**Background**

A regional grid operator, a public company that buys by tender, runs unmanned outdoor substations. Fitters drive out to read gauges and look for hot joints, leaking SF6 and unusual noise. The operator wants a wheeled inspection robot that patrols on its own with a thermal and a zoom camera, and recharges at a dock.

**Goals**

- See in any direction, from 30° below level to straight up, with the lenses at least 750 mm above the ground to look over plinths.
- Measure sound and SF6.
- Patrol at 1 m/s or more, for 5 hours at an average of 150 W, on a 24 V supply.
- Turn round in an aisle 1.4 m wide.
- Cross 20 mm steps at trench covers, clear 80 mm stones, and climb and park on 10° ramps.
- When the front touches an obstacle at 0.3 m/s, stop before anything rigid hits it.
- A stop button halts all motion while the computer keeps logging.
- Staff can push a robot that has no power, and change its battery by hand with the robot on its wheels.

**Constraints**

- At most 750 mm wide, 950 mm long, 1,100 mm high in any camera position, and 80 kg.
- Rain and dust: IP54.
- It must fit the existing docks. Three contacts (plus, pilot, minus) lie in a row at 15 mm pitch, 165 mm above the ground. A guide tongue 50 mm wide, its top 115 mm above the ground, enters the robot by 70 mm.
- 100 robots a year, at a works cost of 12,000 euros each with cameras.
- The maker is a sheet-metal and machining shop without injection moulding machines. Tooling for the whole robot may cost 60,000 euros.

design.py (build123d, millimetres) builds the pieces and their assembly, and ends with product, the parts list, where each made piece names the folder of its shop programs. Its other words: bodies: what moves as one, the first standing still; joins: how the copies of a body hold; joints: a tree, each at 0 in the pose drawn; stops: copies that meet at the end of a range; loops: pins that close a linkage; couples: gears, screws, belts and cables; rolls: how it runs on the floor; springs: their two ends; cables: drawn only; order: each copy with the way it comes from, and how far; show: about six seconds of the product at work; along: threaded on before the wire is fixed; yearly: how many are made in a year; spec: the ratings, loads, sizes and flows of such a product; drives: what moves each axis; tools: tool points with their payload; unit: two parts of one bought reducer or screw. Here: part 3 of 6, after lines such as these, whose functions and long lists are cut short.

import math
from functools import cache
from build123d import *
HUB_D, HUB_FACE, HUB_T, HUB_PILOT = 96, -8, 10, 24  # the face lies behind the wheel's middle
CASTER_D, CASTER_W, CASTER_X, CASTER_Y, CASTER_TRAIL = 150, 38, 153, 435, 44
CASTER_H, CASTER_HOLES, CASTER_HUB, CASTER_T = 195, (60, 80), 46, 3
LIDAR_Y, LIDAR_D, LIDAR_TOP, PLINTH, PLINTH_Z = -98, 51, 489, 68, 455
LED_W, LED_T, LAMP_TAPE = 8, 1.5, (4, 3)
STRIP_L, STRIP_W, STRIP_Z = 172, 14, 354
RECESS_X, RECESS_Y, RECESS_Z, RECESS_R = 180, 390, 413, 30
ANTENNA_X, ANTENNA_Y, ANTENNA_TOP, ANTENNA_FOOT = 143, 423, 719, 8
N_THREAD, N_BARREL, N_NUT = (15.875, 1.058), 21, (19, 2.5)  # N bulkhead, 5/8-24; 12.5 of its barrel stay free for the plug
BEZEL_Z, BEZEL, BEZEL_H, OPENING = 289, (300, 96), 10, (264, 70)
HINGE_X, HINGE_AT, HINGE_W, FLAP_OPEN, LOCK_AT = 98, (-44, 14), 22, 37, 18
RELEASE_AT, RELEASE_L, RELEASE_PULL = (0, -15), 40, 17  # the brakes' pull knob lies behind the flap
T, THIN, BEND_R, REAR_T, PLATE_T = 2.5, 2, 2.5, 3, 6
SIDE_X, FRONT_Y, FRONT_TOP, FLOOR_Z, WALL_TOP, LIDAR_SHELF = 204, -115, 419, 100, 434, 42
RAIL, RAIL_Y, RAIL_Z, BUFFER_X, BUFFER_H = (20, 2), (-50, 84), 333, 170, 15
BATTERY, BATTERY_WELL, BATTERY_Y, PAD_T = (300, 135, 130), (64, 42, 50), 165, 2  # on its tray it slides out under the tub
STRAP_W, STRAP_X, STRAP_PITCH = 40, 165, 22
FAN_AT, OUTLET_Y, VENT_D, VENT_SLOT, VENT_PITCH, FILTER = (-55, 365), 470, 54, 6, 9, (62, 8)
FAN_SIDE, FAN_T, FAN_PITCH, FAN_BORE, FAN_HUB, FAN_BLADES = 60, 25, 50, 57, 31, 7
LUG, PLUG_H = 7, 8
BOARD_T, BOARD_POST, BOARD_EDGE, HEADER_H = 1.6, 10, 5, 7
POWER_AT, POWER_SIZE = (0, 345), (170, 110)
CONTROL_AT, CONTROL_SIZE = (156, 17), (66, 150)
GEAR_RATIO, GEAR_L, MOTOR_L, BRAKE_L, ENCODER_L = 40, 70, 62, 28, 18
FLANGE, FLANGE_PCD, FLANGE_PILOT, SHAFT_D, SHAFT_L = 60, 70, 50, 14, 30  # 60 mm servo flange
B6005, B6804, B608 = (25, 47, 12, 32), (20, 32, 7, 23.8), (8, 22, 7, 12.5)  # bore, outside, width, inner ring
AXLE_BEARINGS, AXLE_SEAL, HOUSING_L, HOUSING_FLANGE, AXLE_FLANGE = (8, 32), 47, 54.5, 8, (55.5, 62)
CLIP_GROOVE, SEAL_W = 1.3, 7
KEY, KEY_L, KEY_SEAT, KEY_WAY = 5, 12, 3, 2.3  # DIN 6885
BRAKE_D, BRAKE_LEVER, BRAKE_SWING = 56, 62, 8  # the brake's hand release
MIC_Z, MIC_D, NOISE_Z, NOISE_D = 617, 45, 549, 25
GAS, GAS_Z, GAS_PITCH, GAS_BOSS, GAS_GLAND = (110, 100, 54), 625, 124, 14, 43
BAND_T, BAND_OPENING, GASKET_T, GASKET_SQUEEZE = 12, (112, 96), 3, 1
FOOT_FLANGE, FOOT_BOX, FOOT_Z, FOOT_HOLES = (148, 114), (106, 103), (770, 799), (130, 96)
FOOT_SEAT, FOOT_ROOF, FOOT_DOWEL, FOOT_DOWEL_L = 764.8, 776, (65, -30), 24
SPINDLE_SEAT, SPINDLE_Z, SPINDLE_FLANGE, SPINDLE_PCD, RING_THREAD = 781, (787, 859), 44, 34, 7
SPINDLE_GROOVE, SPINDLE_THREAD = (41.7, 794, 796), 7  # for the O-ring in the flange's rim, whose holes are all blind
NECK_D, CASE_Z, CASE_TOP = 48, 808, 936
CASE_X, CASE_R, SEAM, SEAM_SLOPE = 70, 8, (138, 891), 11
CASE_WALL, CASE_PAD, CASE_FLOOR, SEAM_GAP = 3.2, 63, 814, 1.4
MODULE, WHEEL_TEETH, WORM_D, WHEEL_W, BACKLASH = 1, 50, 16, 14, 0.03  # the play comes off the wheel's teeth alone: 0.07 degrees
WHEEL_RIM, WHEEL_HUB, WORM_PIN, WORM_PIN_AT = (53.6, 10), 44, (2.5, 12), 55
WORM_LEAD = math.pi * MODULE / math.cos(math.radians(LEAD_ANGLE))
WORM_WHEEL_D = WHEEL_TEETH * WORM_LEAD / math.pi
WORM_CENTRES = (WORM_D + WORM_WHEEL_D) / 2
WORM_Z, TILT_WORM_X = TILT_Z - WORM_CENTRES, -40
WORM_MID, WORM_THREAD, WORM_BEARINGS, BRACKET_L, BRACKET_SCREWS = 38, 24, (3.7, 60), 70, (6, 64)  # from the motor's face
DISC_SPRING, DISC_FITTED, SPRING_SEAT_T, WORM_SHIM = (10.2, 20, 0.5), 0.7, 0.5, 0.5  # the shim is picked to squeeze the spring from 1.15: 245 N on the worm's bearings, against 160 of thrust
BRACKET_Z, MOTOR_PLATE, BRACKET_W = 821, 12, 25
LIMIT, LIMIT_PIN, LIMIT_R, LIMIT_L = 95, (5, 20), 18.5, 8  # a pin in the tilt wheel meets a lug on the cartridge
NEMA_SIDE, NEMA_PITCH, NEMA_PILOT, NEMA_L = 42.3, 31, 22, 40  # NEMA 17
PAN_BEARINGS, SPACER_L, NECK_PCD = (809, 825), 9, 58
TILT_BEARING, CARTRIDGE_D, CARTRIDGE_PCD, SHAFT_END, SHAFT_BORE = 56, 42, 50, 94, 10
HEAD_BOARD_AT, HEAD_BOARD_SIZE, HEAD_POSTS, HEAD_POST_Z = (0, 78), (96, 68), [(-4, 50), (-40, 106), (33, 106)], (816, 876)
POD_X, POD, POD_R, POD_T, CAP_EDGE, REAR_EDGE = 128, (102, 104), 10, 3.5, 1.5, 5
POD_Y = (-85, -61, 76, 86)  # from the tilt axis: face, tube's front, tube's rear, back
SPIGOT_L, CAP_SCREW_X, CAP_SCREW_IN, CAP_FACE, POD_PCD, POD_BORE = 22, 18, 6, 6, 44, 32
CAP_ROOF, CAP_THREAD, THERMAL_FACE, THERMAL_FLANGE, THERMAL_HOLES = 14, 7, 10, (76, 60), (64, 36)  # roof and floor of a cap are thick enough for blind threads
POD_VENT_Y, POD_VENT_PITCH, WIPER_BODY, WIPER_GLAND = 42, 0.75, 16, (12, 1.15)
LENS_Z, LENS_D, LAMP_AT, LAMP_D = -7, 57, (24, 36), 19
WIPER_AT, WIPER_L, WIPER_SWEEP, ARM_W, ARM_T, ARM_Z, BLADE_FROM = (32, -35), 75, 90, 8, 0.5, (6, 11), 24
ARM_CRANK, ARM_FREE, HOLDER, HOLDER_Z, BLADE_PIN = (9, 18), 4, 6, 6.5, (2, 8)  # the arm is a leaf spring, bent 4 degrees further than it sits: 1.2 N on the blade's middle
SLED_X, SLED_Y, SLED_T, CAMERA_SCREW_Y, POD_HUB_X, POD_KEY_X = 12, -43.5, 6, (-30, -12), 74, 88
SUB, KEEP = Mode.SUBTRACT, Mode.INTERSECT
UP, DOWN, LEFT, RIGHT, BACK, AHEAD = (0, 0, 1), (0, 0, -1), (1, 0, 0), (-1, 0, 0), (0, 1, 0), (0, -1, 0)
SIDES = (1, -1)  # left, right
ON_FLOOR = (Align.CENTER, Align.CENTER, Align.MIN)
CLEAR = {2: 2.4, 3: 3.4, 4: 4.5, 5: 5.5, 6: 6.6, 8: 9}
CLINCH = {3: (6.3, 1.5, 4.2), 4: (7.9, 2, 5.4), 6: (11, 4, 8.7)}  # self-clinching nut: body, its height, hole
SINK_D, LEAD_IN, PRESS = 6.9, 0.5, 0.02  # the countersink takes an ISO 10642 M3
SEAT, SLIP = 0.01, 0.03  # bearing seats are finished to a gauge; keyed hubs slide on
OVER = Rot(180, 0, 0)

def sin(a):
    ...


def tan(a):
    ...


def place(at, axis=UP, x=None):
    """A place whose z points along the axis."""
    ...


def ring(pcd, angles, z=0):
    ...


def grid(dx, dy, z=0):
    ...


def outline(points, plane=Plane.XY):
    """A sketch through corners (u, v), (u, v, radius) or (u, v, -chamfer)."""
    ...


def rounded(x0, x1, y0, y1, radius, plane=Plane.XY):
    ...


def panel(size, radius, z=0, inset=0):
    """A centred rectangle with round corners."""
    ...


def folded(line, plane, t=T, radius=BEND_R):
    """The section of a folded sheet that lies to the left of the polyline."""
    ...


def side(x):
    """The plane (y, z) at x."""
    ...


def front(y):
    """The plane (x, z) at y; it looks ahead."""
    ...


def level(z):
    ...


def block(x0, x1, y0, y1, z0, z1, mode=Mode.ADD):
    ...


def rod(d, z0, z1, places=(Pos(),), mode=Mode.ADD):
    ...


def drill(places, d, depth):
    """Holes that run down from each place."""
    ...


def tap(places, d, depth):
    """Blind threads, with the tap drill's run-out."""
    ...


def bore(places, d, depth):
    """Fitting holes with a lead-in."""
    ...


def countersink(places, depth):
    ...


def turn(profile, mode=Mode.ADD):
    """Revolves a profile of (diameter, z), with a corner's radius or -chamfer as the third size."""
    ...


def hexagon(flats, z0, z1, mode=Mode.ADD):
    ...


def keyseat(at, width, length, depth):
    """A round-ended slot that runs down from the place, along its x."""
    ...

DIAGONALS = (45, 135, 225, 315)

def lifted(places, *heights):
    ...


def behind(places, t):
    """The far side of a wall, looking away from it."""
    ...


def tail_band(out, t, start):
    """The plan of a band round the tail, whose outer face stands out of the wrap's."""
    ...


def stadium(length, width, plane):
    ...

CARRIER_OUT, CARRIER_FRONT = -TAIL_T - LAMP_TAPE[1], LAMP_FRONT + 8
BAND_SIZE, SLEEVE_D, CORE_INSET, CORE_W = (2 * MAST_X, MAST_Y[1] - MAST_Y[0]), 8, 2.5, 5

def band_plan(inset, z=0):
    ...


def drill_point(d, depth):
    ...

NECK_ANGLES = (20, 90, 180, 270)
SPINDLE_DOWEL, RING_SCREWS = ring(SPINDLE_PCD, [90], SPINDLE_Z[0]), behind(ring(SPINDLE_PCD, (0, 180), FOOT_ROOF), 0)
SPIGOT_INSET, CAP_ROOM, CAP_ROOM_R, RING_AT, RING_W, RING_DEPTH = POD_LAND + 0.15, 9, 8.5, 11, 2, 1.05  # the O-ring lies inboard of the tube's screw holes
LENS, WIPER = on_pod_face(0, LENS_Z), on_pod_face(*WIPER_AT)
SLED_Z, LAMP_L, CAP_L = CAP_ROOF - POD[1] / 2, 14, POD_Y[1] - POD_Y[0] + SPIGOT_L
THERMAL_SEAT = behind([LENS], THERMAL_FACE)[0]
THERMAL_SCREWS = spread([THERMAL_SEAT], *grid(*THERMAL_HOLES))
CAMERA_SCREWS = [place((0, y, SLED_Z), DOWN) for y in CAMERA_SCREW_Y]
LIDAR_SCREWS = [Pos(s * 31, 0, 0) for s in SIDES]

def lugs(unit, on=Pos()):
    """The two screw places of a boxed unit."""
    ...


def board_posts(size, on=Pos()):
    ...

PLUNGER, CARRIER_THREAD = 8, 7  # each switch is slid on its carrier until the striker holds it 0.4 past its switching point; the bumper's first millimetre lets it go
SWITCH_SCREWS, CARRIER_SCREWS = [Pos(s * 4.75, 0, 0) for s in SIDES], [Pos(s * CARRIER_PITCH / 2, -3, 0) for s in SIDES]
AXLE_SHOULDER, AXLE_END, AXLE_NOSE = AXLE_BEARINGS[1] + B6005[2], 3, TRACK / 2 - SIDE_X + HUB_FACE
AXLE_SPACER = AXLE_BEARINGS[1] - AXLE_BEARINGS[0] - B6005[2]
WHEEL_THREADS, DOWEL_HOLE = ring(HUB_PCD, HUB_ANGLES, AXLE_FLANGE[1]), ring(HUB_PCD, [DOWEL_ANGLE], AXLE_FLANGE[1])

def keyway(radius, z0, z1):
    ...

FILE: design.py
def make_axle_housing():
    seat, clip, seal = B6005[1] - SEAT, AXLE_BEARINGS[0], AXLE_SEAL - 0.3
    with BuildPart() as housing:
        turn([(FLANGE_PILOT, 0, -0.5), (84, 0, -0.5), (84, HOUSING_FLANGE, -0.5), (58, HOUSING_FLANGE, 1), (58, HOUSING_L, -1), (seat, HOUSING_L, -0.6), (seat, seal), (42, seal), (42, AXLE_SHOULDER),
              (seat, AXLE_SHOULDER), (seat, clip), (49.5, clip), (49.5, clip - 1.85), (seat, clip - 1.85), (seat, AXLE_END, -0.5), (FLANGE_PILOT, AXLE_END)])  # groove for DIN 472
        drill(ring(FLANGE_PCD, DIAGONALS, HOUSING_FLANGE), CLEAR[5], HOUSING_FLANGE)
    return housing.part


def make_axle():
    seat, clip, step = B6005[0] + SEAT, AXLE_BEARINGS[0], SHAFT_L + 2
    with BuildPart() as axle:
        turn([(SHAFT_D, AXLE_END, -0.5), (seat, AXLE_END, -0.8), (seat, clip - CLIP_GROOVE), (23.9, clip - CLIP_GROOVE), (23.9, clip), (seat, clip), (seat, AXLE_SHOULDER), (30, AXLE_SHOULDER, -1),  # groove for DIN 471
              (30, AXLE_FLANGE[0]), (50, AXLE_FLANGE[0], -0.5), (50, AXLE_FLANGE[1], -0.5), (HUB_PILOT - 0.04, AXLE_FLANGE[1]), (HUB_PILOT - 0.04, AXLE_NOSE, -0.6), (19, AXLE_NOSE, -0.3), (19, step), (SHAFT_D, step)])
        keyway(SHAFT_D / 2, AXLE_END, step)
        drill(WHEEL_THREADS, 4, AXLE_FLANGE[1] - AXLE_FLANGE[0])
        drill(DOWEL_HOLE, 4 - PRESS, AXLE_FLANGE[1] - AXLE_FLANGE[0])
    return axle.part


def sleeve(inside, outside, length):
    with BuildPart() as part:
        turn([(inside, 0), (outside, 0), (outside, length), (inside, length)])
    return part.part


def make_axle_inner_spacer():
    return sleeve(B6005[0] + 0.25, 30, AXLE_SPACER)


def make_axle_outer_spacer():
    return sleeve(42, B6005[1] - 0.2, AXLE_SPACER)

# ================================================================ pan and tilt
PAN_SEAL, PAN_CLIP = FOOT_Z[1] + 1.2, PAN_BEARINGS[1] + B6804[2]
PAN_WHEEL_TOP = PAN_CLIP + SPACER_L + WHEEL_W
TILT_WHEEL = TILT_WORM_X + WHEEL_W / 2
TILT_SEAL = TILT_BEARING + B6804[2] + 3 - CASE_X
SHAFT_SLOT = (12, 36)  # middle and length of the cable slot, which looks up
HUB_GROOVE = (25.6, 1.5, 6)  # floor and walls of the O-ring's groove
TILT_SHIM, HUB_BORE = 0.5, B6804[0] + SLIP  # the shim is picked to leave 0.1 of end play, which is drawn shut
SHAFT_FREE = B6804[0] - 0.04  # outboard of their seats, the bearings slide over the tilt shaft
LIMIT_Y, LIMIT_HOLE = LIMIT_R * sin(LIMIT - 90) + LIMIT_PIN[0] / 2, Pos(0, -LIMIT_R, WHEEL_W / 2)
TILT_KEYS = (TILT_WORM_X, POD_KEY_X, -POD_KEY_X)
TILT_KEYSEATS = [(TILT_WORM_X, KEY_L), *[(s * (POD_KEY_X + 3), KEY_L + 6) for s in SIDES]]  # the pods' keys slide in from the shaft's ends, after the O-rings


def on_shaft(z, radius=B6804[0] / 2):
    """A place on a shaft's side at +x; its own x runs along the shaft."""
    return place((radius, 0, z), LEFT, UP)


CABLE_SLOT = Rot(0, 0, 90) * on_shaft(SHAFT_SLOT[0], 12)


SPINDLE_THREADS = behind(ring(SPINDLE_PCD, DIAGONALS, SPINDLE_Z[0]), 0)


def make_pan_spindle():
    seat, rim, (low, high), (floor, z0, z1) = B6804[0] + SEAT, SPINDLE_FLANGE - 0.04, SPINDLE_Z, SPINDLE_GROOVE
    with BuildPart() as spindle:
        turn([(SHAFT_BORE, low, -0.5), (rim, low, -0.5), (rim, z0), (floor, z0), (floor, z1), (rim, z1), (rim, FOOT_Z[1], -0.3), (22, FOOT_Z[1]), (22, PAN_BEARINGS[0], -0.4), (seat, PAN_BEARINGS[0]),
              (seat, PAN_WHEEL_TOP), (19, PAN_WHEEL_TOP), (19, PAN_WHEEL_TOP + CLIP_GROOVE), (seat, PAN_WHEEL_TOP + CLIP_GROOVE), (seat, high, -0.8), (SHAFT_BORE, high, -1)])  # groove for DIN 471
        keyseat(on_shaft(WORM_Z), KEY, KEY_L, KEY_SEAT)
        tap(SPINDLE_THREADS, 4, SPINDLE_THREAD)
        add([p * drill_point(4.1, SPINDLE_THREAD) for p in SPINDLE_DOWEL], mode=SUB)
    return spindle.part


NECK_FLANGE = CASE_FLOOR + 6


def make_pan_neck():
    seat, low, top, seal = B6804[1] - SEAT, FOOT_Z[1] + 1, PAN_CLIP + 4, PAN_SEAL + SEAL_W
    with BuildPart() as neck:
        turn([(35, low, -0.5), (NECK_D - 0.04, low, -0.8), (NECK_D - 0.04, CASE_FLOOR), (NECK_PCD + 10, CASE_FLOOR, -0.4), (NECK_PCD + 10, NECK_FLANGE, -0.4), (39, NECK_FLANGE), (39, top, -0.5), (seat, top, -0.5),
              (seat, PAN_CLIP + CLIP_GROOVE), (33.7, PAN_CLIP + CLIP_GROOVE), (33.7, PAN_CLIP), (seat, PAN_CLIP), (seat, PAN_BEARINGS[0]), (28, PAN_BEARINGS[0]), (28, seal), (35, seal)])  # groove to DIN 472, for a ring without lugs
        drill(ring(NECK_PCD, NECK_ANGLES, NECK_FLANGE), 4, 6)
    return neck.part


def make_head_inner_spacer():
    return sleeve(B6804[0] + 0.25, 22.6, SPACER_L)


def make_head_outer_spacer():
    return sleeve(28, B6804[1] - 0.2, SPACER_L)


def make_tilt_shaft():
    seat, collar, end = B6804[0] + SEAT, TILT_BEARING - TILT_SHIM, TILT_BEARING + B6804[2]
    with BuildPart() as shaft:
        turn([(SHAFT_BORE, -SHAFT_END, -1), (SHAFT_FREE, -SHAFT_END, -1), (SHAFT_FREE, -end - 1), (seat, -end), (seat, TILT_WHEEL), (22, TILT_WHEEL),
              (22, collar), (seat, collar), (seat, end), (SHAFT_FREE, end + 1), (SHAFT_FREE, SHAFT_END, -1), (SHAFT_BORE, SHAFT_END, -1)])
        for z, length in TILT_KEYSEATS:
            keyseat(on_shaft(z), KEY, length, KEY_SEAT)
        keyseat(CABLE_SLOT, 8, SHAFT_SLOT[1], 10)
    return shaft.part


LIMIT_END = TILT_BEARING - CASE_X - LIMIT_L


def limit_step():
    """What is milled off the cartridge's inner end, to leave the lug."""
    return rounded(-CARTRIDGE_PCD / 2 - 6, CARTRIDGE_PCD / 2 + 6, -CARTRIDGE_PCD / 2 - 6, LIMIT_Y, 9, level(LIMIT_END))


def make_tilt_cartridge():
    seat, low, spigot = B6804[1] - SEAT, TILT_BEARING - CASE_X, CARTRIDGE_D - 0.04
    with BuildPart() as cartridge:
        turn([(seat, low + 0.5), (seat + 1, low), (seat + 1, LIMIT_END), (spigot - 1.2, LIMIT_END), (spigot - 1.2, low), (spigot, low + 0.6), (spigot, 0), (CARTRIDGE_PCD + 10, 0), (CARTRIDGE_PCD + 10, 3, -0.4),
              (35, 3, -0.5), (35, TILT_SEAL), (28, TILT_SEAL), (28, low + B6804[2]), (seat, low + B6804[2])])
        extrude(limit_step(), LIMIT_L, dir=UP, mode=SUB)
        countersink(ring(CARTRIDGE_PCD, DIAGONALS, 3), 3)
    return cartridge.part


WORM_START, WORM_END, MOTOR_BORE = WORM_MID - WORM_THREAD / 2, WORM_MID + WORM_THREAD / 2, 24.5
WORM_SCREW, WORM_PIN_HOLE = place((0, -6, 18), AHEAD), place((0, -6, WORM_PIN_AT), AHEAD)
WORM_ROOT, WORM_GAP = WORM_D - 2.5 * MODULE, WORM_LEAD / 2


def make_worm_shaft():
    """Takes the motor's shaft in its bore, and the worm against its shoulder."""
    (near, far), seat = WORM_BEARINGS, B608[0] + SEAT / 2
    with BuildPart() as shaft:
        turn([(5, near), (seat, near, -0.3), (seat, near + B608[2]), (12, near + B608[2], -0.3), (12, WORM_START, -0.3), (seat, WORM_START), (seat, far + B608[2], -0.3), (0, far + B608[2]), (0, MOTOR_BORE), (5, MOTOR_BORE)])
        drill([WORM_SCREW], 3, 5)
        drill([WORM_PIN_HOLE], WORM_PIN[0], 12)
    return shaft.part


def make_worm():
    start, tip, hole = WORM_MID - 5 * WORM_LEAD, WORM_D + 2 * MODULE, B608[0] + SEAT
    section = [(d / 2, start + s * (WORM_GAP + (d - WORM_D) * tan(20)) / 2) for d, s in ((WORM_ROOT, -1), (WORM_D + 2.4, -1), (WORM_D + 2.4, 1), (WORM_ROOT, 1))]
    with BuildPart() as groove:
        sweep(outline(section, Plane.XZ), Helix(WORM_LEAD, WORM_LEAD, WORM_D / 2, (0, 0, start), mode=Mode.PRIVATE), is_frenet=True)
    with BuildPart() as worm:
        turn([(hole, WORM_START, -0.3), (tip, WORM_START, -1.5), (tip, WORM_END, -1.5), (12, WORM_END), (12, WORM_BEARINGS[1], -0.3), (hole, WORM_BEARINGS[1], -0.3)])
        for k in range(10):
            add(Pos(0, 0, k * WORM_LEAD) * groove.part, mode=SUB)
        drill([WORM_PIN_HOLE], WORM_PIN[0], 13)
    return worm.part


def tooth_gap(z):
    """The section of the gap that the worm, lying along y at +x, rolls out of its wheel at the height z."""
    def thread(u, s):  # the worm's flank, at u from its axis
        return WORM_LEAD * math.atan2(z, u) / math.tau + s * ((WORM_LEAD + 2 * BACKLASH) / 4 - (math.hypot(u, z) - WORM_D / 2) * tan(20))

    def flank(u, s):  # it touches where its normal meets the pitch point
        y = (WORM_D / 2 - u) * 0.02 / (thread(u + 0.01, s) - thread(u - 0.01, s))
        return Vector(WORM_CENTRES - u, y, z).rotate(Axis.Z, math.degrees((thread(u, s) - y) / (WORM_WHEEL_D / 2)))

    root, tip = math.sqrt((WORM_D / 2 + 1.6 * MODULE) ** 2 - z**2), max(6.1, math.sqrt((WORM_D / 2 - 1.2 * MODULE) ** 2 - z**2))
    left, right = ([flank(u, s) for u in (root + k * (tip - root) / 5 for k in range(6))] for s in SIDES)
    with BuildLine(mode=Mode.PRIVATE) as edges:
        Spline(*left)
        Line(left[-1], right[-1])
        Spline(*right[::-1])
        Line(right[0], left[0])
    return Face(edges.wire())


def make_worm_wheel():
    """Throated: its teeth wrap the worm and touch it along a line, at 190 MPa for 4 N m."""
    (outside, width), hub = WHEEL_RIM, WHEEL_W / 2
    with BuildPart() as gap:
        loft([tooth_gap(k * (width + 0.4) / 4) for k in range(-2, 3)])
    with BuildPart() as wheel:
        face = [(HUB_BORE, hub, -0.3), (WHEEL_HUB, hub), (WHEEL_HUB, width / 2), (outside, width / 2)]
        turn(face + [(d, -z, *r) for d, z, *r in face[::-1]])
        Torus(WORM_CENTRES, WORM_D / 2 - MODULE, mode=SUB)
        add([Rot(0, 0, (k + 0.5) * 360 / WHEEL_TEETH) * gap.part for k in range(WHEEL_TEETH)], mode=SUB)
        keyway(B6804[0] / 2, -hub, hub)
        drill([LIMIT_HOLE], LIMIT_PIN[0] - PRESS, WHEEL_W)
    return wheel.part


BRACKET_LOW, BRACKET_TOP, BRACKET_BASE = BRACKET_Z - WORM_Z, 14, -18
BRACKET_HOLES = [place((0, BRACKET_LOW, z), AHEAD) for z in BRACKET_SCREWS]


def motor_plate():
    half = NEMA_SIDE / 2
    return outline([(-half, BRACKET_LOW, -5), (half, BRACKET_LOW, -5), (half, half), (-half, half)])


def make_spring_seat():
    """Centres the disc spring's outer edge in the bearings' bore."""
    guide, outside = DISC_SPRING[1] + 0.3, B608[1] - 0.1
    with BuildPart() as seat:
        turn([(15, 0), (guide, 0), (guide, -0.5), (outside, -0.5), (outside, SPRING_SEAT_T), (15, SPRING_SEAT_T)])
    return seat.part


def make_worm_bracket():
    far = BRACKET_L - MOTOR_PLATE
    with BuildPart() as bracket:
        extrude(motor_plate(), MOTOR_PLATE, dir=UP)
        block(-BRACKET_W / 2, BRACKET_W / 2, BRACKET_LOW, BRACKET_BASE, MOTOR_PLATE, far)
        block(-BRACKET_W / 2, BRACKET_W / 2, BRACKET_LOW, BRACKET_TOP, far, BRACKET_L)
        bore([OVER], B608[1] + SEAT, WORM_BEARINGS[1] + B608[2])  # the outer rings slide under the disc spring
        drill([OVER], 18, BRACKET_L)
        drill(grid(NEMA_PITCH, NEMA_PITCH, MOTOR_PLATE), CLEAR[3], MOTOR_PLATE)
        tap(BRACKET_HOLES, 4, 9)
    return bracket.part


HUB_SPIGOT = POD_X - POD[0] / 2 + POD_T - POD_HUB_X
HUB_SCREW = on_shaft(POD_KEY_X - POD_HUB_X, 27)


def make_pod_hub():
    length, (floor, z0, z1) = SHAFT_END - POD_HUB_X, HUB_GROOVE
    with BuildPart() as hub:
        turn([(B6804[0], z1), (floor, z1), (floor, z0), (B6804[0], z0), (B6804[0], 0, -0.5), (POD_BORE - 0.1, 0, -0.5), (POD_BORE - 0.1, HUB_SPIGOT), (54, HUB_SPIGOT, -0.3), (54, length, -0.5), (B6804[0], length, -0.5)])
        keyway(B6804[0] / 2, 0, length)
        drill(ring(POD_PCD, DIAGONALS, length), 3, length - HUB_SPIGOT)
        drill([HUB_SCREW], 5, 16)
    return hub.part


SLED_THREADS = [Pos(s * SLED_X, SLED_Y, SLED_Z + SLED_T) for s in SIDES]


def make_camera_sled():
    with BuildPart() as sled:
        extrude(rounded(-SLED_X - 6, SLED_X + 6, SLED_Y - 14, CAMERA_SCREW_Y[1] + 8, 3, level(SLED_Z)), SLED_T, dir=UP)
        drill(SLED_THREADS, 3, SLED_T)
        drill(CAMERA_SCREWS, CLEAR[3], SLED_T)
    return sled.part


BLADE_L, BLADE_MID, ARM_BEND, EAR_X = WIPER_L - BLADE_FROM, (WIPER_L + BLADE_FROM) / 2, 4 * ARM_T, HOLDER / 2 + 0.2
BLADE_AXIS = place((0, BLADE_MID, HOLDER_Z), LEFT, BACK)


def make_wiper_arm():
    with BuildPart() as arm:
        extrude(folded([(-5, ARM_Z[0]), (ARM_CRANK[0], ARM_Z[0]), (ARM_CRANK[1], ARM_Z[1]), (WIPER_L, ARM_Z[1])], side(0), ARM_T, ARM_BEND), ARM_W / 2, both=True)
        for s in SIDES:  # room for the ears' bends
            block(s * (EAR_X - ARM_BEND - 0.2), s * ARM_W, BLADE_MID - 4.5, WIPER_L, ARM_Z[1], ARM_Z[1] + ARM_T, SUB)
        block(-ARM_W, ARM_W, BLADE_MID + 3.5, WIPER_L, ARM_Z[1], ARM_Z[1] + ARM_T, SUB)
        low = HOLDER_Z - 2.5
        extrude(folded([(-EAR_X, low), (-EAR_X, ARM_Z[1]), (EAR_X, ARM_Z[1]), (EAR_X, low)], front(BLADE_MID), ARM_T, ARM_BEND), 3.5, both=True)
        rod(BLADE_PIN[0] + 0.1, -ARM_W, ARM_W, [BLADE_AXIS], SUB)
        with BuildSketch(level(ARM_Z[0])) as eye:  # fits the shaft's flat
            Circle(2.1)
            split(bisect_by=Plane.XZ.offset(-1.6))
        extrude(eye.sketch, ARM_T, mode=SUB)
    return arm.part


def make_blade_holder():
    """Rocks on its pin, so that the rubber lies on the glass from end to end."""
    with BuildPart() as holder:
        Box(BLADE_L, HOLDER, HOLDER)
        drill([Pos(0, 0, HOLDER / 2)], BLADE_PIN[0] - PRESS, HOLDER)
    return holder.part


# ================================================================ circuit boards
def bare_board(size, holes):
    with BuildPart() as board:
        extrude(panel(size, 3), BOARD_T)
        drill([p * Pos(0, 0, BOARD_T) for p in holes], 3.2, BOARD_T)
    return board.part


HEAD_BOARD_HOLES = [Pos(x - HEAD_BOARD_AT[0], y - HEAD_BOARD_AT[1], 0) for x, y in HEAD_POSTS]


def make_power_board():
    return bare_board(POWER_SIZE, board_posts(POWER_SIZE))


def make_control_board():
    return bare_board(CONTROL_SIZE, board_posts(CONTROL_SIZE))


def make_head_board():
    return bare_board(HEAD_BOARD_SIZE, HEAD_BOARD_HOLES)


# ================================================================ standard parts
CAP_HEAD = {2: (3.8, 1.5), 3: (5.5, 2.5), 4: (7, 3), 5: (8.5, 4)}  # ISO 4762: head, key
BUTTON_HEAD = {3: (5.7, 2), 4: (7.6, 2.5), 6: (10.5, 4)}  # ISO 7380: head, key
NUT = {4: (7, 3.2), 5: (8, 4.7)}  # ISO 4032: flats, height
PANEL_NUT = {8: (0.75, 10, 2), 16: (1, 19, 2.5), 20: (1.5, 24, 3), 22: (1.5, 27, 3), 25: (1.5, 30, 3.5)}  # pitch, flats, height
LOCK_NUT = {4: (7, 3.2, 5), 8: (13, 6.8, 9.2)}  # ISO 10511: flats, their height, whole height
STANDOFF = {3: (5.5, 6), 4: (7, 8)}  # flats, thread length


def shank(d, length):
    return [(0, -length), (d, -length, -d / 10), (d, 0)]


def make_cap_screw(d, length):
    head, key = CAP_HEAD[d]
    with BuildPart() as screw:
        turn([*shank(d, length), (head, 0), (head, d, -d / 12), (0, d)])
        hexagon(key, d / 2, d, SUB)
    return screw.part


def make_button_screw(d, length):
    (head, key), height = BUTTON_HEAD[d], 0.55 * d
    with BuildPart() as screw:
        turn([*shank(d, length), (head, 0), (head, 0.08 * d), (0.88 * head, 0.24 * d), (0.42 * head, height), (0, height)])
        hexagon(key, 0.2 * d, height, SUB)
    return screw.part


def make_sunk_screw(length):
    with BuildPart() as screw:
        turn([*shank(3, length)[:2], (3, -1.86), (6.72, 0), (0, 0)])
        hexagon(2, -1.3, 0, SUB)
    return screw.part


def make_set_screw(d, length):
    with BuildPart() as screw:
        turn([*shank(d, length), (0, 0)])
        hexagon(d / 2, -d / 2, 0, SUB)
    return screw.part


def make_hex_bolt(length):
    with BuildPart() as bolt:
        turn([*shank(8, length), (0, 0)])
        hexagon(13, 0, 5.3)
    return bolt.part


def make_tapping_screw():
    with BuildPart() as screw:
        turn([(0, -9.5), (0.6, -9.5), (2.9, -7.2), (2.9, 0), (5.5, 0), (5.5, 2.4, 1), (0, 2.4)])
        block(-1.5, 1.5, -0.35, 0.35, 1.2, 2.4, SUB)
        block(-0.35, 0.35, -1.5, 1.5, 1.2, 2.4, SUB)
    return screw.part


def make_nut(d, flats, height):
    with BuildPart() as nut:
        hexagon(flats, 0, height)
        drill([Pos(0, 0, height)], d, height)
    return nut.part


def make_panel_nut(d):
    return make_nut(d, *PANEL_NUT[d][1:])


def make_lock_nut(d):
    flats, metal, height = LOCK_NUT[d]
    with BuildPart() as nut:
        hexagon(flats, 0, metal)
        turn([(0, metal), (0.94 * flats, metal), (0.8 * flats, height), (0, height)])
        drill([Pos(0, 0, height)], d, height)
    return nut.part


def make_stud(length):
    with BuildPart() as stud:
        turn([(0, 0), (4, 0), (4, length, -0.45), (0, length)])
    return stud.part


def make_weld_pin(d, length):
    with BuildPart() as pin:
        turn([(0, -1.5), (d + 4, -1.5, -0.4), (d + 4, 0), (d, 0), (d, length, -0.45), (0, length)])
    return pin.part


RING_TERMINAL_HOLE = 5.3  # hole in the ring
RING_TERMINAL_B = 8  # ring's outer diameter
RING_TERMINAL_T = 0.75  # ring thickness
RING_TERMINAL_F = 7  # from the stud's axis to the sleeve
RING_TERMINAL_H = 10  # sleeve length
RING_TERMINAL_BARREL = 3.3  # barrel's outer diameter; its bore is BARREL - 2 T
RING_TERMINAL_BARRELL = 4.8  # barrel length
RING_TERMINAL_SLEEVE = 4.3  # sleeve diameter before crimping
RING_LUG_END = place((RING_TERMINAL_F + RING_TERMINAL_H, 0, RING_TERMINAL_BARREL / 2), LEFT, BACK)


def make_ring_terminal_terminal():
    with BuildPart() as terminal:
        with BuildSketch():
            Circle(RING_TERMINAL_B / 2)
            with Locations((RING_TERMINAL_F / 2 - 0.1, 0)):
                Rectangle(RING_TERMINAL_F - 0.2, 0.85 * RING_TERMINAL_BARREL)  # the neck, which runs into the barrel
            Circle(RING_TERMINAL_HOLE / 2, mode=Mode.SUBTRACT)
        extrude(amount=RING_TERMINAL_T)
        with BuildSketch(Plane.YZ.offset(RING_TERMINAL_F - 0.8)):
            with Locations((0, RING_TERMINAL_BARREL / 2)):
                Circle(RING_TERMINAL_BARREL / 2)
                Circle(RING_TERMINAL_BARREL / 2 - RING_TERMINAL_T, mode=Mode.SUBTRACT)
        extrude(amount=RING_TERMINAL_BARRELL)
    return terminal.part


def make_ring_terminal_sleeve():
    with BuildPart() as sleeve:
        with BuildSketch(Plane.YZ.offset(RING_TERMINAL_F)):
            with Locations((0, RING_TERMINAL_BARREL / 2)):
                Circle(RING_TERMINAL_SLEEVE / 2)
                Circle(RING_TERMINAL_BARREL / 2 + 0.03, mode=Mode.SUBTRACT)
        extrude(amount=RING_TERMINAL_H)
        fillet(sleeve.edges().filter_by(GeomType.CIRCLE).group_by(Axis.X)[-1].sort_by(SortBy.RADIUS)[-1], 0.2)
    return sleeve.part


def make_grommet(hole, inside, flange, t):
    """For a sheet that lies under z = 0."""
    with BuildPart() as grommet:
        turn([(inside, 2, 0.4), (flange, 2, 0.8), (flange, 0, 0.8), (hole, 0), (hole, -t), (flange, -t, 0.8), (flange, -t - 2, 0.8), (inside, -t - 2, 0.4)])
    return grommet.part


def make_round_ring(inside, cord):
    with BuildPart() as o_ring:
        Torus((inside + cord) / 2, cord / 2)
    return o_ring.part


def make_clinch_nut(d):
    body, height, neck = CLINCH[d]
    with BuildPart() as nut:
        turn([(d, -0.9), (neck, -0.9), (neck, 0), (body, 0), (body, height), (d, height)])
    return nut.part


def make_standoff(d, length):
    flats, thread = STANDOFF[d]
    with BuildPart() as post:
        hexagon(flats, 0, length)
        turn([*shank(d, thread), (0, 0)])
        drill([Pos(0, 0, length)], d, thread)
    return post.part


def make_dowel(d, length):
    with BuildPart() as pin:
        turn([(0, 0), (d, 0, -d / 10), (d, length, -d / 10), (0, length)])
    return pin.part


def make_spring_pin(d, length):
    with BuildPart() as pin:
        turn([(d - 1, 0), (d, 0, -0.25), (d, -length, -0.25), (d - 1, -length)])
        block(-0.15, 0.15, -d, 0, -length, 0, SUB)
    return pin.part


def make_disc_spring():
    """As fitted; its inner edge stands on z = 0."""
    inside, outside, t = DISC_SPRING
    with BuildPart() as disc:
        turn([(inside, 0), (outside, DISC_FITTED - t), (outside, DISC_FITTED), (inside, t)])
    return disc.part


def make_spiral_ring(groove, width, t):
    with BuildPart() as clip:
        add(sleeve(groove - 2 * width, groove, t))
        block(-2, 2, -groove, 0, 0, t, SUB)
    return clip.part


def make_key():
    with BuildPart() as key:
        extrude(stadium(KEY_L, KEY, Plane.XY), KEY)
        chamfer(key.edges().group_by(Axis.Z)[0] + key.edges().group_by(Axis.Z)[-1], 0.3)
    return key.part


def make_inner_ring(bearing):
    inside, _, width, outside = bearing
    with BuildPart() as inner:
        turn([(inside, 0, -0.3), (outside, 0), (outside, width), (inside, width, -0.3)])
    return inner.part


def make_outer_ring(bearing):
    _, outside, width, inner = bearing
    lip = outside - (outside - inner) / 2.5
    with BuildPart() as outer:
        turn([(inner + 0.6, 0.3), (lip, 0.3), (lip, 0), (outside, 0, -0.3), (outside, width, -0.3), (lip, width), (lip, width - 0.3), (inner + 0.6, width - 0.3)])
    return outer.part


def make_circlip(groove, width, lug, gap, t):
    """DIN 471 for a positive width, DIN 472 for a negative one."""
    with BuildSketch() as shape:
        Circle(groove / 2 + max(lug, 0))
        Circle(groove / 2 + min(lug, 0), mode=SUB)
        with Locations((0, -groove / 2)):
            Rectangle(gap + 2 * abs(width) + 2, 3 * abs(lug), mode=KEEP)
    with BuildSketch() as clip:
        Circle(groove / 2 + max(width, 0) * 0.8)
        Circle(groove / 2 + min(width, 0) * 0.8, mode=SUB)
        add(shape.sketch)
        Rectangle(gap, groove, align=(Align.CENTER, Align.MAX), mode=SUB)
        with Locations(*[(s * (gap + abs(width) + 1) / 2, -math.sqrt(((groove + lug) / 2) ** 2 - ((gap + abs(width) + 1) / 2) ** 2)) for s in SIDES]):
            Circle(1, mode=SUB)
    with BuildPart() as part:
        extrude(clip.sketch, t)
    return part.part


def make_shaft_seal(d, outside):
    """The air side lies on z = 0."""
    with BuildPart() as seal:
        turn([(d + 3, 0), (outside, 0, -0.5), (outside, SEAL_W, -0.5), (outside - 3.4, SEAL_W), (outside - 3.4, 2), (d + 4.2, 2), (d + 4.2, 6.6), (d + 3.2, 6.6), (d, 5), (d + 2.8, 2)])
    return seal.part


def make_o_ring():
    """Lies round a cap's spigot."""
    path = panel(POD, POD_R - SPIGOT_INSET - RING_DEPTH + 0.75, 0, SPIGOT_INSET + RING_DEPTH - 0.75).wire()
    with BuildPart() as cord:
        with BuildSketch(Plane(path @ 0, z_dir=path % 0)):
            Circle(0.75)
        sweep(path=path)
    return cord.part


def make_buffer():
    with BuildPart() as buffer:
        turn([*shank(4, 10), (15, 0), (15, 1.5), (14, BUFFER_H / 2), (15, BUFFER_H - 1.5), (15, BUFFER_H), (4, BUFFER_H), (4, BUFFER_H - 4.5), (0, BUFFER_H - 4.5)])
    return buffer.part


# ================================================================ bought units: drives and casters
GEAR_FACE, MOTOR_FACE = -T, -T - GEAR_L
BRAKE_FACE, ENCODER_FACE = MOTOR_FACE - MOTOR_L, MOTOR_FACE - MOTOR_L - BRAKE_L
CARRIER_Z, MOTOR_FLANGE, BRAKE_PIVOT = (-40, -21), 7, place((0, 0, ENCODER_FACE + 5), BACK)
MOTOR_PLUGS = [place((0, FLANGE / 2 + PLUG_H, z), BACK, LEFT) for z in (MOTOR_FACE - 40, BRAKE_FACE - BRAKE_L / 2, ENCODER_FACE - ENCODER_L / 2)]


def plugs(places, height=PLUG_H):
    """Sockets with their keyed plugs, whose backs lie at the places."""
    for at in places:
        extrude(at * outline([(-6, -4, -2), (6, -4), (6, 4), (-6, 4)]), height, dir=-Plane(at).z_dir)


def keyed_shaft(z0, z1):
    rod(SHAFT_D - 0.02, z0, z1)
    extrude(stadium(z1 - z0 - 6, KEY - 0.02, Plane(on_shaft((z0 + z1) / 2, SHAFT_D / 2 + 2))), -KEY)


def make_gearbox():
    with BuildPart() as case:
        extrude(panel((FLANGE, FLANGE), 5, GEAR_FACE), -14)
        rod(FLANGE - 1, MOTOR_FACE, GEAR_FACE)
        extrude(panel((FLANGE, FLANGE), 5, MOTOR_FACE), 18)
        rod(FLANGE_PILOT - 0.02, GEAR_FACE, AXLE_END - 0.5)
        turn([(0, AXLE_END), (17, AXLE_END), (17, CARRIER_Z[1] + 0.2), (44, CARRIER_Z[1] + 0.2), (44, CARRIER_Z[0] - 12.1), (30, CARRIER_Z[0] - 12.1), (30, MOTOR_FACE + 3.5), (FLANGE_PILOT, MOTOR_FACE + 3.5), (FLANGE_PILOT, MOTOR_FACE), (0, MOTOR_FACE)], SUB)
        drill(ring(FLANGE_PCD, DIAGONALS, GEAR_FACE), 5, 12)
        drill([p * OVER for p in ring(FLANGE_PCD, DIAGONALS, MOTOR_FACE)], 4, 11)
    return case.part


def make_gearbox_shaft():
    with BuildPart() as shaft:
        rod(43.6, *CARRIER_Z)
        rod(16.9, CARRIER_Z[1], AXLE_END - 1)
        keyed_shaft(AXLE_END - 1, SHAFT_L)
    return shaft.part


def make_gearbox_sun():
    with BuildPart() as sun:
        rod(12, CARRIER_Z[0] - 4, CARRIER_Z[0] - 0.1)
        rod(43.8, CARRIER_Z[0] - 12, CARRIER_Z[0] - 4)
        rod(28, MOTOR_FACE + 5, CARRIER_Z[0] - 4)
        drill([Pos(0, 0, MOTOR_FACE) * OVER], SHAFT_D, 26)
        keyway(SHAFT_D / 2, MOTOR_FACE, MOTOR_FACE + 26)
    return sun.part


def make_drive_motor():
    with BuildPart() as motor:
        extrude(panel((FLANGE, FLANGE), 5, MOTOR_FACE), -MOTOR_FLANGE)
        rod(FLANGE, BRAKE_FACE, MOTOR_FACE)
        rod(FLANGE_PILOT - 0.02, MOTOR_FACE, MOTOR_FACE + 3)
        plugs(MOTOR_PLUGS[:1], PLUG_H + 2)
        turn([(0, MOTOR_FACE + 3), (SHAFT_D + 0.1, MOTOR_FACE + 3), (SHAFT_D + 0.1, MOTOR_FACE - 9.8), (31, MOTOR_FACE - 9.8), (31, BRAKE_FACE + 7.8), (8.1, BRAKE_FACE + 7.8), (8.1, BRAKE_FACE), (0, BRAKE_FACE)], SUB)
        drill(ring(FLANGE_PCD, DIAGONALS, MOTOR_FACE), CLEAR[4], MOTOR_FLANGE)
    return motor.part


def make_drive_rotor():
    with BuildPart() as rotor:
        rod(8, ENCODER_FACE - 10, BRAKE_FACE + 8)
        rod(30, BRAKE_FACE + 8, MOTOR_FACE - 10)
        rod(SHAFT_D - 0.02, MOTOR_FACE - 10, MOTOR_FACE + 3)
        keyed_shaft(MOTOR_FACE + 3, MOTOR_FACE + 25)
    return rotor.part


def motor_tail(d, face, length, plug, depth):
    with BuildPart() as can:
        turn([(0, face), (d, face), (d, face - length, -1), (0, face - length)])
        plugs([plug], PLUG_H + 6)
        drill([Pos(0, 0, face)], 8.4, depth)
    return can.part


def make_drive_brake():
    with BuildPart() as brake:
        add(motor_tail(BRAKE_D, BRAKE_FACE, BRAKE_L, MOTOR_PLUGS[1], BRAKE_L))
        rod(4, BRAKE_D / 2 - 1, BRAKE_D / 2 + 4, [BRAKE_PIVOT, BRAKE_PIVOT * OVER])
    return brake.part


def make_brake_lever():
    """Swung away from the motor, it lifts the brake's armature."""
    inside, outside = BRAKE_D / 2 + 1, BRAKE_D / 2 + 3.5
    with BuildPart() as lever:
        add(sleeve(2 * inside, 2 * outside, 7).moved(Pos(0, 0, -3.5)))
        block(-outside, -4, -outside, outside, -4, 4, SUB)
        block(inside + 0.5, BRAKE_LEVER + 5, -4, 4, -1.5, 1.5)
        rod(4.1, -outside, outside, [place((0, 0, 0), BACK)], SUB)
        drill([Pos(BRAKE_LEVER, 0, 1.5)], 2.5, 3)
    return lever.part


def make_drive_encoder():
    return motor_tail(52, ENCODER_FACE, ENCODER_L, MOTOR_PLUGS[2], 11)


def make_hub_plug():
    with BuildPart() as plug:
        turn([(0, 0), (19.4, 0), (19.4, -8, -0.8), (16, -8), (16, -1.5), (0, -1.5)])
    return plug.part


CASTER_AXLE = place((0, CASTER_TRAIL, CASTER_D / 2 - CASTER_H), LEFT, BACK)
CROWN_Z = (-24, -10)


def make_caster_plate():
    with BuildPart() as plate:
        extrude(panel(CASTER_HOLES, 8, 0, -11), -CASTER_T)
        rod(62, CROWN_Z[1] + 0.1, -CASTER_T)
        rod(16, CROWN_Z[0] - 0.1, CROWN_Z[1] + 0.1)
        rod(30, CROWN_Z[0] - 4, CROWN_Z[0] - 0.1)
        drill(grid(*CASTER_HOLES), CLEAR[8], CASTER_T)
    return plate.part


def make_caster_fork():
    y, z, half = CASTER_AXLE.position.Y, CASTER_AXLE.position.Z, CASTER_HUB / 2
    with BuildPart() as fork:
        turn([(16.1, CROWN_Z[0]), (66, CROWN_Z[0]), (66, CROWN_Z[1], 4), (16.1, CROWN_Z[1])])
        for x in (half, -half - CASTER_T):
            extrude(outline([(-20, CROWN_Z[0] + 2), (20, CROWN_Z[0] + 2), (y - 8, CROWN_Z[0] - 22, 20), (y + 19, z - 15, 12), (y - 13, z - 15, 12)], side(x)), CASTER_T, dir=LEFT)
        rod(12, -half - CASTER_T, half + CASTER_T, [CASTER_AXLE])
        rod(18, half + CASTER_T, half + CASTER_T + 7, [CASTER_AXLE, CASTER_AXLE * OVER])
    return fork.part


CASTER_RIM = CASTER_D - 22


def make_caster_centre():
    hub, half = CASTER_HUB / 2 - 0.2, CASTER_W / 2
    face = [(12.1, hub), (34, hub), (40, 7, 3), (CASTER_RIM - 22, 7, 3), (CASTER_RIM - 14, half), (CASTER_RIM, half), (CASTER_RIM, 6), (CASTER_RIM + 5, 6)]
    with BuildPart() as centre:
        turn(face + [(d, -z, *r) for d, z, *r in face[::-1]])
    return centre.part


def make_caster_tread():
    half = CASTER_W / 2
    with BuildPart() as tread:
        turn([(CASTER_RIM, -half), (CASTER_D, -half, 9), (CASTER_D, half, 9), (CASTER_RIM, half), (CASTER_RIM, 6), (CASTER_RIM + 5, 6), (CASTER_RIM + 5, -6), (CASTER_RIM, -6)])
    return tread.part


STEPPER_PLUGS = [Pos(s * 8, 0, -NEMA_L - 16) * OVER for s in SIDES]  # windings, encoder


def make_stepper():
    half = NEMA_SIDE / 2
    with BuildPart() as motor:
        extrude(outline([(i * half, j * half, -4.5) for i, j in ((1, 1), (-1, 1), (-1, -1), (1, -1))]), NEMA_L, dir=DOWN)
        rod(NEMA_PILOT - 0.04, 0, 2)
        drill([Pos(0, 0, 2)], 5.1, NEMA_L + 2)
        drill(grid(NEMA_PITCH, NEMA_PITCH), 3, 4.5)
    return motor.part


def make_stepper_shaft():
    with BuildPart() as shaft:
        rod(4.99, -NEMA_L - 5, 24)
        block(-3, 3, -3, -2, 9, 24, SUB)
    return shaft.part


def make_stepper_encoder():
    with BuildPart() as cap:
        turn([(0, -NEMA_L - 12), (36, -NEMA_L - 12, -1), (36, -NEMA_L), (5.4, -NEMA_L), (5.4, -NEMA_L - 5.2), (0, -NEMA_L - 5.2)])
        plugs(STEPPER_PLUGS, 4)
    return cap.part


RING_FLANGE, RING_LOW, RING_TOP = FOOT_ROOF - 4, FOOT_ROOF - 30, SPINDLE_Z[0] + 3
RING_PLUG = Pos(0, 0, RING_LOW - PLUG_H) * OVER


def make_slip_ring():
    with BuildPart() as stator:
        turn([(0, RING_LOW), (22, RING_LOW, -1), (22, RING_FLANGE), (SPINDLE_FLANGE, RING_FLANGE), (SPINDLE_FLANGE, FOOT_ROOF), (7.9, FOOT_ROOF), (7.9, RING_LOW + 3), (0, RING_LOW + 3)])
        drill(lifted(RING_SCREWS, FOOT_ROOF - RING_FLANGE), CLEAR[3], 4)
        plugs([RING_PLUG])
    return stator.part


def make_slip_ring_rotor():
    with BuildPart() as rotor:
        rod(7.8, RING_LOW + 3.1, RING_TOP)
    return rotor.part


# ================================================================ bought units: supply and control
BATTERY_PLUGS = [Pos(12 + 20 * k - BATTERY[0] / 2, (BATTERY[1] - BATTERY_WELL[1]) / 2, BATTERY[2] - BATTERY_WELL[2] + 2) for k in range(3)]  # minus, plus, bus


def sockets(unit, on=Pos()):
    length, width, height, rows, columns = unit
    return [on * Pos((c + 0.5) * length / columns - length / 2, (r + 0.5) * width / rows - width / 2, height + PLUG_H) for r in range(rows) for c in range(columns)]


def make_boxed_unit(unit):
    length, width, height = unit[:3]
    with BuildPart() as box:
        extrude(panel((length, width), 3), height)
        chamfer(box.edges().group_by(Axis.Z)[-1], 1)
        extrude(panel((length + 2 * LUG + 10, width / 2), 3), THIN)
        drill(lugs(unit, Pos(0, 0, THIN)), CLEAR[4], THIN)
        plugs(sockets(unit))
    return box.part


def make_battery():
    length, width, height = BATTERY
    with BuildPart() as pack:
        extrude(panel(BATTERY, 8), height)
        fillet(pack.edges().group_by(Axis.Z)[-1], 4)
        groove = rounded(-length, length, -10, 2 * height, 1, Plane.XZ) - rounded(THIN - length / 2, length / 2 - THIN, -20, height - THIN, 3, Plane.XZ)
        extrude(groove, STRAP_W / 2 + 0.3, both=True, mode=SUB)  # for the strap
        block(-length, BATTERY_WELL[0] - length / 2, width / 2 - BATTERY_WELL[1], width, height - BATTERY_WELL[2], height, SUB)  # the leads rise inside the pack's plan
        plugs(BATTERY_PLUGS)
    return pack.part


FAN_PLUG = place((FAN_SIDE / 2 + PLUG_H, -15, FAN_T / 2), LEFT, UP)

def make_fan():
    with BuildPart() as frame:
        extrude(panel((FAN_SIDE, FAN_SIDE), 4), FAN_T)
        drill([Pos(0, 0, FAN_T)], FAN_BORE, FAN_T)
        with Locations(*[Rot(0, 0, a) * Pos(0, 0, FAN_T - 1.5) for a in DIAGONALS[:2]]):
            Box(FAN_SIDE, 4, 3)
        rod(FAN_HUB, FAN_T - 3, FAN_T)
        rod(8, 8, FAN_T)
        drill(grid(FAN_PITCH, FAN_PITCH, FAN_T), 4.3, FAN_T)
        plugs([FAN_PLUG])
    return frame.part


def make_fan_rotor():
    low, high = 1, FAN_T - 3.4
    with BuildPart() as rotor:
        with Locations(*[Rot(0, 0, k * 360 / FAN_BLADES) * Pos(FAN_BORE / 2 - 8, 0, (low + high) / 2) * Rot(55, 0, 0) for k in range(FAN_BLADES)]):
            Box(16, 18, 1)
        rod(FAN_BORE - 1.6, low, high, mode=KEEP)
        rod(FAN_HUB, low, high)
        drill([Pos(0, 0, high)], 8.1, high - 7.9)
    return rotor.part


def make_vent_filter():
    with BuildPart() as pad:
        rod(FILTER[0], 0, FILTER[1])
    return pad.part


def make_microswitch():
    with BuildPart() as switch:
        block(-9.9, 9.9, -2.9, 7.3, 0, 6.4)
        for x in (-8, 0.8, 8):
            block(x - 0.25, x + 0.25, -9.3, -2.9, 1.6, 4.8)
        rod(2, 7.3, PLUNGER, [place((-2.5, 0, 3.2), BACK)])  # the plunger, pressed
        drill([p * Pos(0, 0, 6.4) for p in SWITCH_SCREWS], 2.35, 6.4)
    return switch.part


# ================================================================ bought units: sensors, lamps and panel parts
LIDAR_BASE, LIDAR_CAP = 17, 6
LIDAR_PLUGS = [place((s * 10, 28 + PLUG_H, 10), BACK, LEFT) for s in SIDES]
SONAR_L, STOP_L, PANEL_UNIT_L = 30, 47, 30


def make_lidar_base():
    with BuildPart() as base:
        extrude(panel((54, 56), 6), LIDAR_BASE)
        extrude(panel((70, 14), 4), 3)
        drill([p * Pos(0, 0, 3) for p in LIDAR_SCREWS], CLEAR[3], 3)
        plugs(LIDAR_PLUGS)
    return base.part


def make_lidar_dome():
    with BuildPart() as dome:
        top, d = LIDAR_TOP - FRONT_TOP, LIDAR_D - 4
        cap = [(d, top - LIDAR_CAP), (d - 2, top - LIDAR_CAP), (d - 2, top - LIDAR_CAP + 1), (d, top - LIDAR_CAP + 1), (d - 1, top, 2), (0, top)]
        turn([(0, LIDAR_BASE), (LIDAR_D, LIDAR_BASE), (LIDAR_D, PLINTH_Z - FRONT_TOP + 6), *cap])
        extrude(rounded(-8, 8, d / 2 - 5, d, 2, level(top)), LIDAR_CAP, dir=DOWN, mode=SUB)  # the notch marks its blind sector
    return dome.part


def panel_unit(head, height, thread, length, recess, depth):
    """A threaded barrel whose head seats on z = 0."""
    turn([(0, -length), (thread, -length, -0.8), (thread, 0), (head, 0), (head, height, -min(1, height / 3)), (recess, height), (recess, height - depth), (0, height - depth)])


def make_sonar():
    with BuildPart() as sensor:
        panel_unit(24, 2, 20, SONAR_L, 16, 1.5)
    return sensor.part


def sound_sensor(head, thread, hole_circles):
    with BuildPart() as sensor:
        panel_unit(head, 2.5, thread, SONAR_L - 5, head - 5, 0.5)
        drill([p for d in hole_circles for p in ring(d, range(0, 360, 360 // d), 2)], 1.5, 1.5)
    return sensor.part


def make_microphone():
    return sound_sensor(MIC_D, 25, (10, 20, 30))


def make_noise_sensor():
    return sound_sensor(NOISE_D, 20, (6, 12))


def make_gas_detector():
    with BuildPart() as box:
        extrude(panel(GAS, 6), GAS[2])
        fillet(box.edges().group_by(Axis.Z)[-1], 3)
        extrude(stadium(GAS_PITCH + 13, 13, Plane.XY), GAS_BOSS)
        drill([Pos(s * GAS_PITCH / 2, 0, GAS_BOSS) for s in SIDES], CLEAR[4], GAS_BOSS)
        rod(12, -PLUG_H, 0, [Pos(GAS_GLAND, 0, 0)])
        drill([place((x, GAS[1] / 2, GAS[2] / 2), BACK) for x in (-30, 0, 30)], 14, 6)  # sensor inlets
    return box.part


def make_antenna():
    top = ANTENNA_TOP - RECESS_Z
    with BuildPart() as antenna:
        turn([(0, -N_BARREL), (N_THREAD[0], -N_BARREL, -0.8), (N_THREAD[0], ANTENNA_FOOT), (27, ANTENNA_FOOT), (27, 66, -1.5), (22, 66), (22, top - 25), (28, top - 25, -1), (28, top, 2.5), (0, top)])
    return antenna.part


def make_stop_body():
    with BuildPart() as body:
        panel_unit(40, 13, 22, 20, 16.2, 22)
    return body.part


def make_stop_head():
    with BuildPart() as head:
        turn([(0, -4), (16, -4), (16, 18), (38, 18), (44, 26), (44, 45, 5), (0, 45)])
    return head.part


def make_stop_contacts():
    with BuildPart() as contacts:
        extrude(panel((38, 29), 2, -13), 13 - STOP_L)
        drill([Pos(0, 0, -13)], 22, 7)
    return contacts.part


def make_key_switch():
    with BuildPart() as switch:
        panel_unit(30, 9, 22, PANEL_UNIT_L, 19, 1)
        block(-0.9, 0.9, -4, 4, 2, 9, SUB)
    return switch.part


def make_reset_button():
    with BuildPart() as button:
        panel_unit(18, 2, 16, PANEL_UNIT_L, 12.4, 1)
        rod(12, 1, 2.3)
    return button.part


def make_release_barrel():
    with BuildPart() as barrel:
        panel_unit(20, 2, 16, RELEASE_L, 6.1, RELEASE_L - 4)
        drill([Pos(0, 0, 0)], 5.1, RELEASE_L)
    return barrel.part


def make_release_knob():
    with BuildPart() as knob:
        turn([(0, 8 - RELEASE_L), (6, 8 - RELEASE_L), (6, 2), (10, 2), (10, 10, 2), (24, 12, 1), (24, 17, 2), (0, 17)])
    return knob.part


def make_charging_jack():
    with BuildPart() as jack:
        panel_unit(25, 12, 20, PANEL_UNIT_L, 16, 9)
        rod(2.5, 3, 10, ring(8, (90, 210, 330)))
    return jack.part


def data_port(width, height):
    with BuildPart() as port:
        panel_unit(29, 8, 22, PANEL_UNIT_L, 22, 1.5)
        block(-width / 2, width / 2, -height / 2, height / 2, -4, 8, SUB)
    return port.part


def make_lan_port():
    return data_port(11.9, 8.4)  # RJ45


def make_usb_port():
    return data_port(12.5, 5.1)  # USB A


def make_light_strip():
    with BuildPart() as strip:
        extrude(stadium(STRIP_L, STRIP_W, Plane.XY), 2)
        chamfer(strip.edges().group_by(Axis.Z)[-1], 0.8)
        extrude(stadium(STRIP_L - 8, STRIP_W - 6, Plane.XY), -PLUG_H)
    return strip.part


def make_tail_leds():
    with BuildPart() as strip:
        extrude(tail_band(CARRIER_OUT + LED_T, LED_T, CARRIER_FRONT), LED_W / 2, both=True)
    return strip.part


def make_band_leds():
    with BuildPart() as strip:
        extrude(band_plan(CORE_INSET - LED_T, 1) - band_plan(CORE_INSET, 1), BAND_T - 2, dir=UP)
    return strip.part


KNUCKLE, LEAF_T = place((0, *HINGE_AT), LEFT), 2


def make_hinge_leaf():
    y, z = HINGE_AT
    with BuildPart() as leaf:
        block(-HINGE_W / 2, HINGE_W / 2, y - 16, y - 4.5, BEZEL_H, BEZEL_H + LEAF_T)
        for s in SIDES:
            block(s * 5.6, s * HINGE_W / 2, y - 5, y, BEZEL_H, z)
            rod(7, s * 5.6, s * HINGE_W / 2, [KNUCKLE])
        rod(3, -6, 6, [KNUCKLE])
        drill([Pos(x, y - 11, BEZEL_H + LEAF_T) for x in (-6, 6)], 3.2, LEAF_T)
    return leaf.part


def make_hinge_flap_leaf():
    y, z = HINGE_AT
    with BuildPart() as leaf:
        block(-HINGE_W / 2, HINGE_W / 2, y + 5, y + 23, BEZEL_H, BEZEL_H + LEAF_T)
        block(-5.5, 5.5, y, y + 6, BEZEL_H + 1, z)
        block(-5.5, 5.5, y - 2, y + 1, z, z + 7)  # stops it square to the panel
        rod(7, -5.5, 5.5, [KNUCKLE])
        rod(3.02, -6, 6, [KNUCKLE], SUB)
        drill([Pos(x, y + 18, BEZEL_H + LEAF_T) for x in (-6, 6)], CLEAR[3], LEAF_T)
    return leaf.part


CAM_Z = -16.6
CAM_SCREW = Pos(0, 0, CAM_Z - 2) * OVER


def make_lock_barrel():
    with BuildPart() as barrel:
        turn([(11.1, CAM_Z + 0.1), (16, CAM_Z + 0.1, -0.6), (16, 0), (19, 0), (19, 2, -0.8), (13.1, 2), (13.1, 0.9), (11.1, 0.9)])
    return barrel.part


def make_lock_plug():
    with BuildPart() as plug:
        turn([(0, CAM_Z), (11, CAM_Z), (11, 1), (13, 1), (13, 2), (0, 2)])
        block(-2.5, 2.5, -2.5, 2.5, CAM_Z - 2, CAM_Z)
        block(-3, 3, -0.8, 0.8, -8, 2, SUB)
        drill([CAM_SCREW], 3, 7)
    return plug.part


def make_lock_cam():
    with BuildPart() as cam:
        extrude(rounded(-7.5, 20, -6.5, 6.5, 4, level(CAM_Z)), 2, dir=DOWN)
        block(-2.52, 2.52, -2.52, 2.52, CAM_Z - 2, CAM_Z, SUB)
    return cam.part


# ---------------------------------------------------------------- in the pods
CAMERA_FOOT, CAMERA_BACK = SLED_Z + SLED_T, (25, -5)  # zoom, thermal
CAMERA_PLUGS = [place((0, y + 4, 0), BACK, LEFT) for y in CAMERA_BACK]
ZOOM_OUTLETS = [place((x, CAMERA_BACK[0] - 10, z), way, BACK) for x, z, way in ((12, 28, UP), (-12, 28, UP), (27, -15, LEFT))]  # lamps, wiper
WIPER_DRIVE_L = 42


def make_zoom_camera():
    with BuildPart() as camera:
        block(-23, 23, POD_Y[0] + 15, CAMERA_BACK[0], CAMERA_FOOT, 24)
        fillet(camera.edges().filter_by(Axis.Y), 2)
        rod(44, -15, -7, [LENS])
        drill([LENS * Pos(0, 0, -7)], 38, 2)
        plugs([CAMERA_PLUGS[0], *ZOOM_OUTLETS], 4)
        drill(lifted(CAMERA_SCREWS, -SLED_T), 3, 6)
    return camera.part


def make_thermal_camera():
    with BuildPart() as camera:
        block(-22, 22, POD_Y[0] + 28, CAMERA_BACK[1], LENS_Z - 22, LENS_Z + 22)
        rod(LENS_D, -28, -0.5, [LENS])
        extrude(THERMAL_SEAT * panel(THERMAL_FLANGE, 6), 3, dir=BACK)
        drill(lifted(THERMAL_SCREWS, 3), CLEAR[3], 3)
        with Locations(LENS * Pos(0, 0, -14.5)):
            Cone(21, 26.5, 14, align=ON_FLOOR, mode=SUB)
        add(LENS * make_thermal_lens(), mode=SUB)
        add(LENS * Pos(0, 0, -4) * sleeve(LENS_D - 2, LENS_D + 1, RING_W), mode=SUB)  # for its O-ring
        plugs(CAMERA_PLUGS[1:], 4)
    return camera.part


def make_thermal_lens():
    with BuildPart() as lens:
        turn([(0, -17), (23, -17), (23, -15.5), (20, -15.5), (20, -12.5, 1.5), (0, -12.5)])
    return lens.part


def make_window():
    with BuildPart() as glass:
        rod(LENS_D, -3, 0)
    return glass.part


def make_pod_lamp():
    with BuildPart() as lamp:
        turn([(0, -LAMP_L), (12, -LAMP_L, -0.5), (12, -3), (LAMP_D, -3), (LAMP_D, 0), (0, 0)])
    return lamp.part


def make_wiper_drive():
    with BuildPart() as drive:
        rod(WIPER_BODY, -WIPER_DRIVE_L, -CAP_FACE)
        rod(8, -CAP_FACE, 3)
        drill([Pos(0, 0, 3)], 5.1, 15)
    return drive.part


def make_wiper_shaft():
    with BuildPart() as shaft:
        turn([(0, -11.9), (5, -11.9), (5, ARM_Z[0]), (4, ARM_Z[0]), (4, ARM_Z[0] + 6, -0.4), (0, ARM_Z[0] + 6)])
        block(-3, 3, 1.5, 3, ARM_Z[0], ARM_Z[0] + 6, SUB)
    return shaft.part
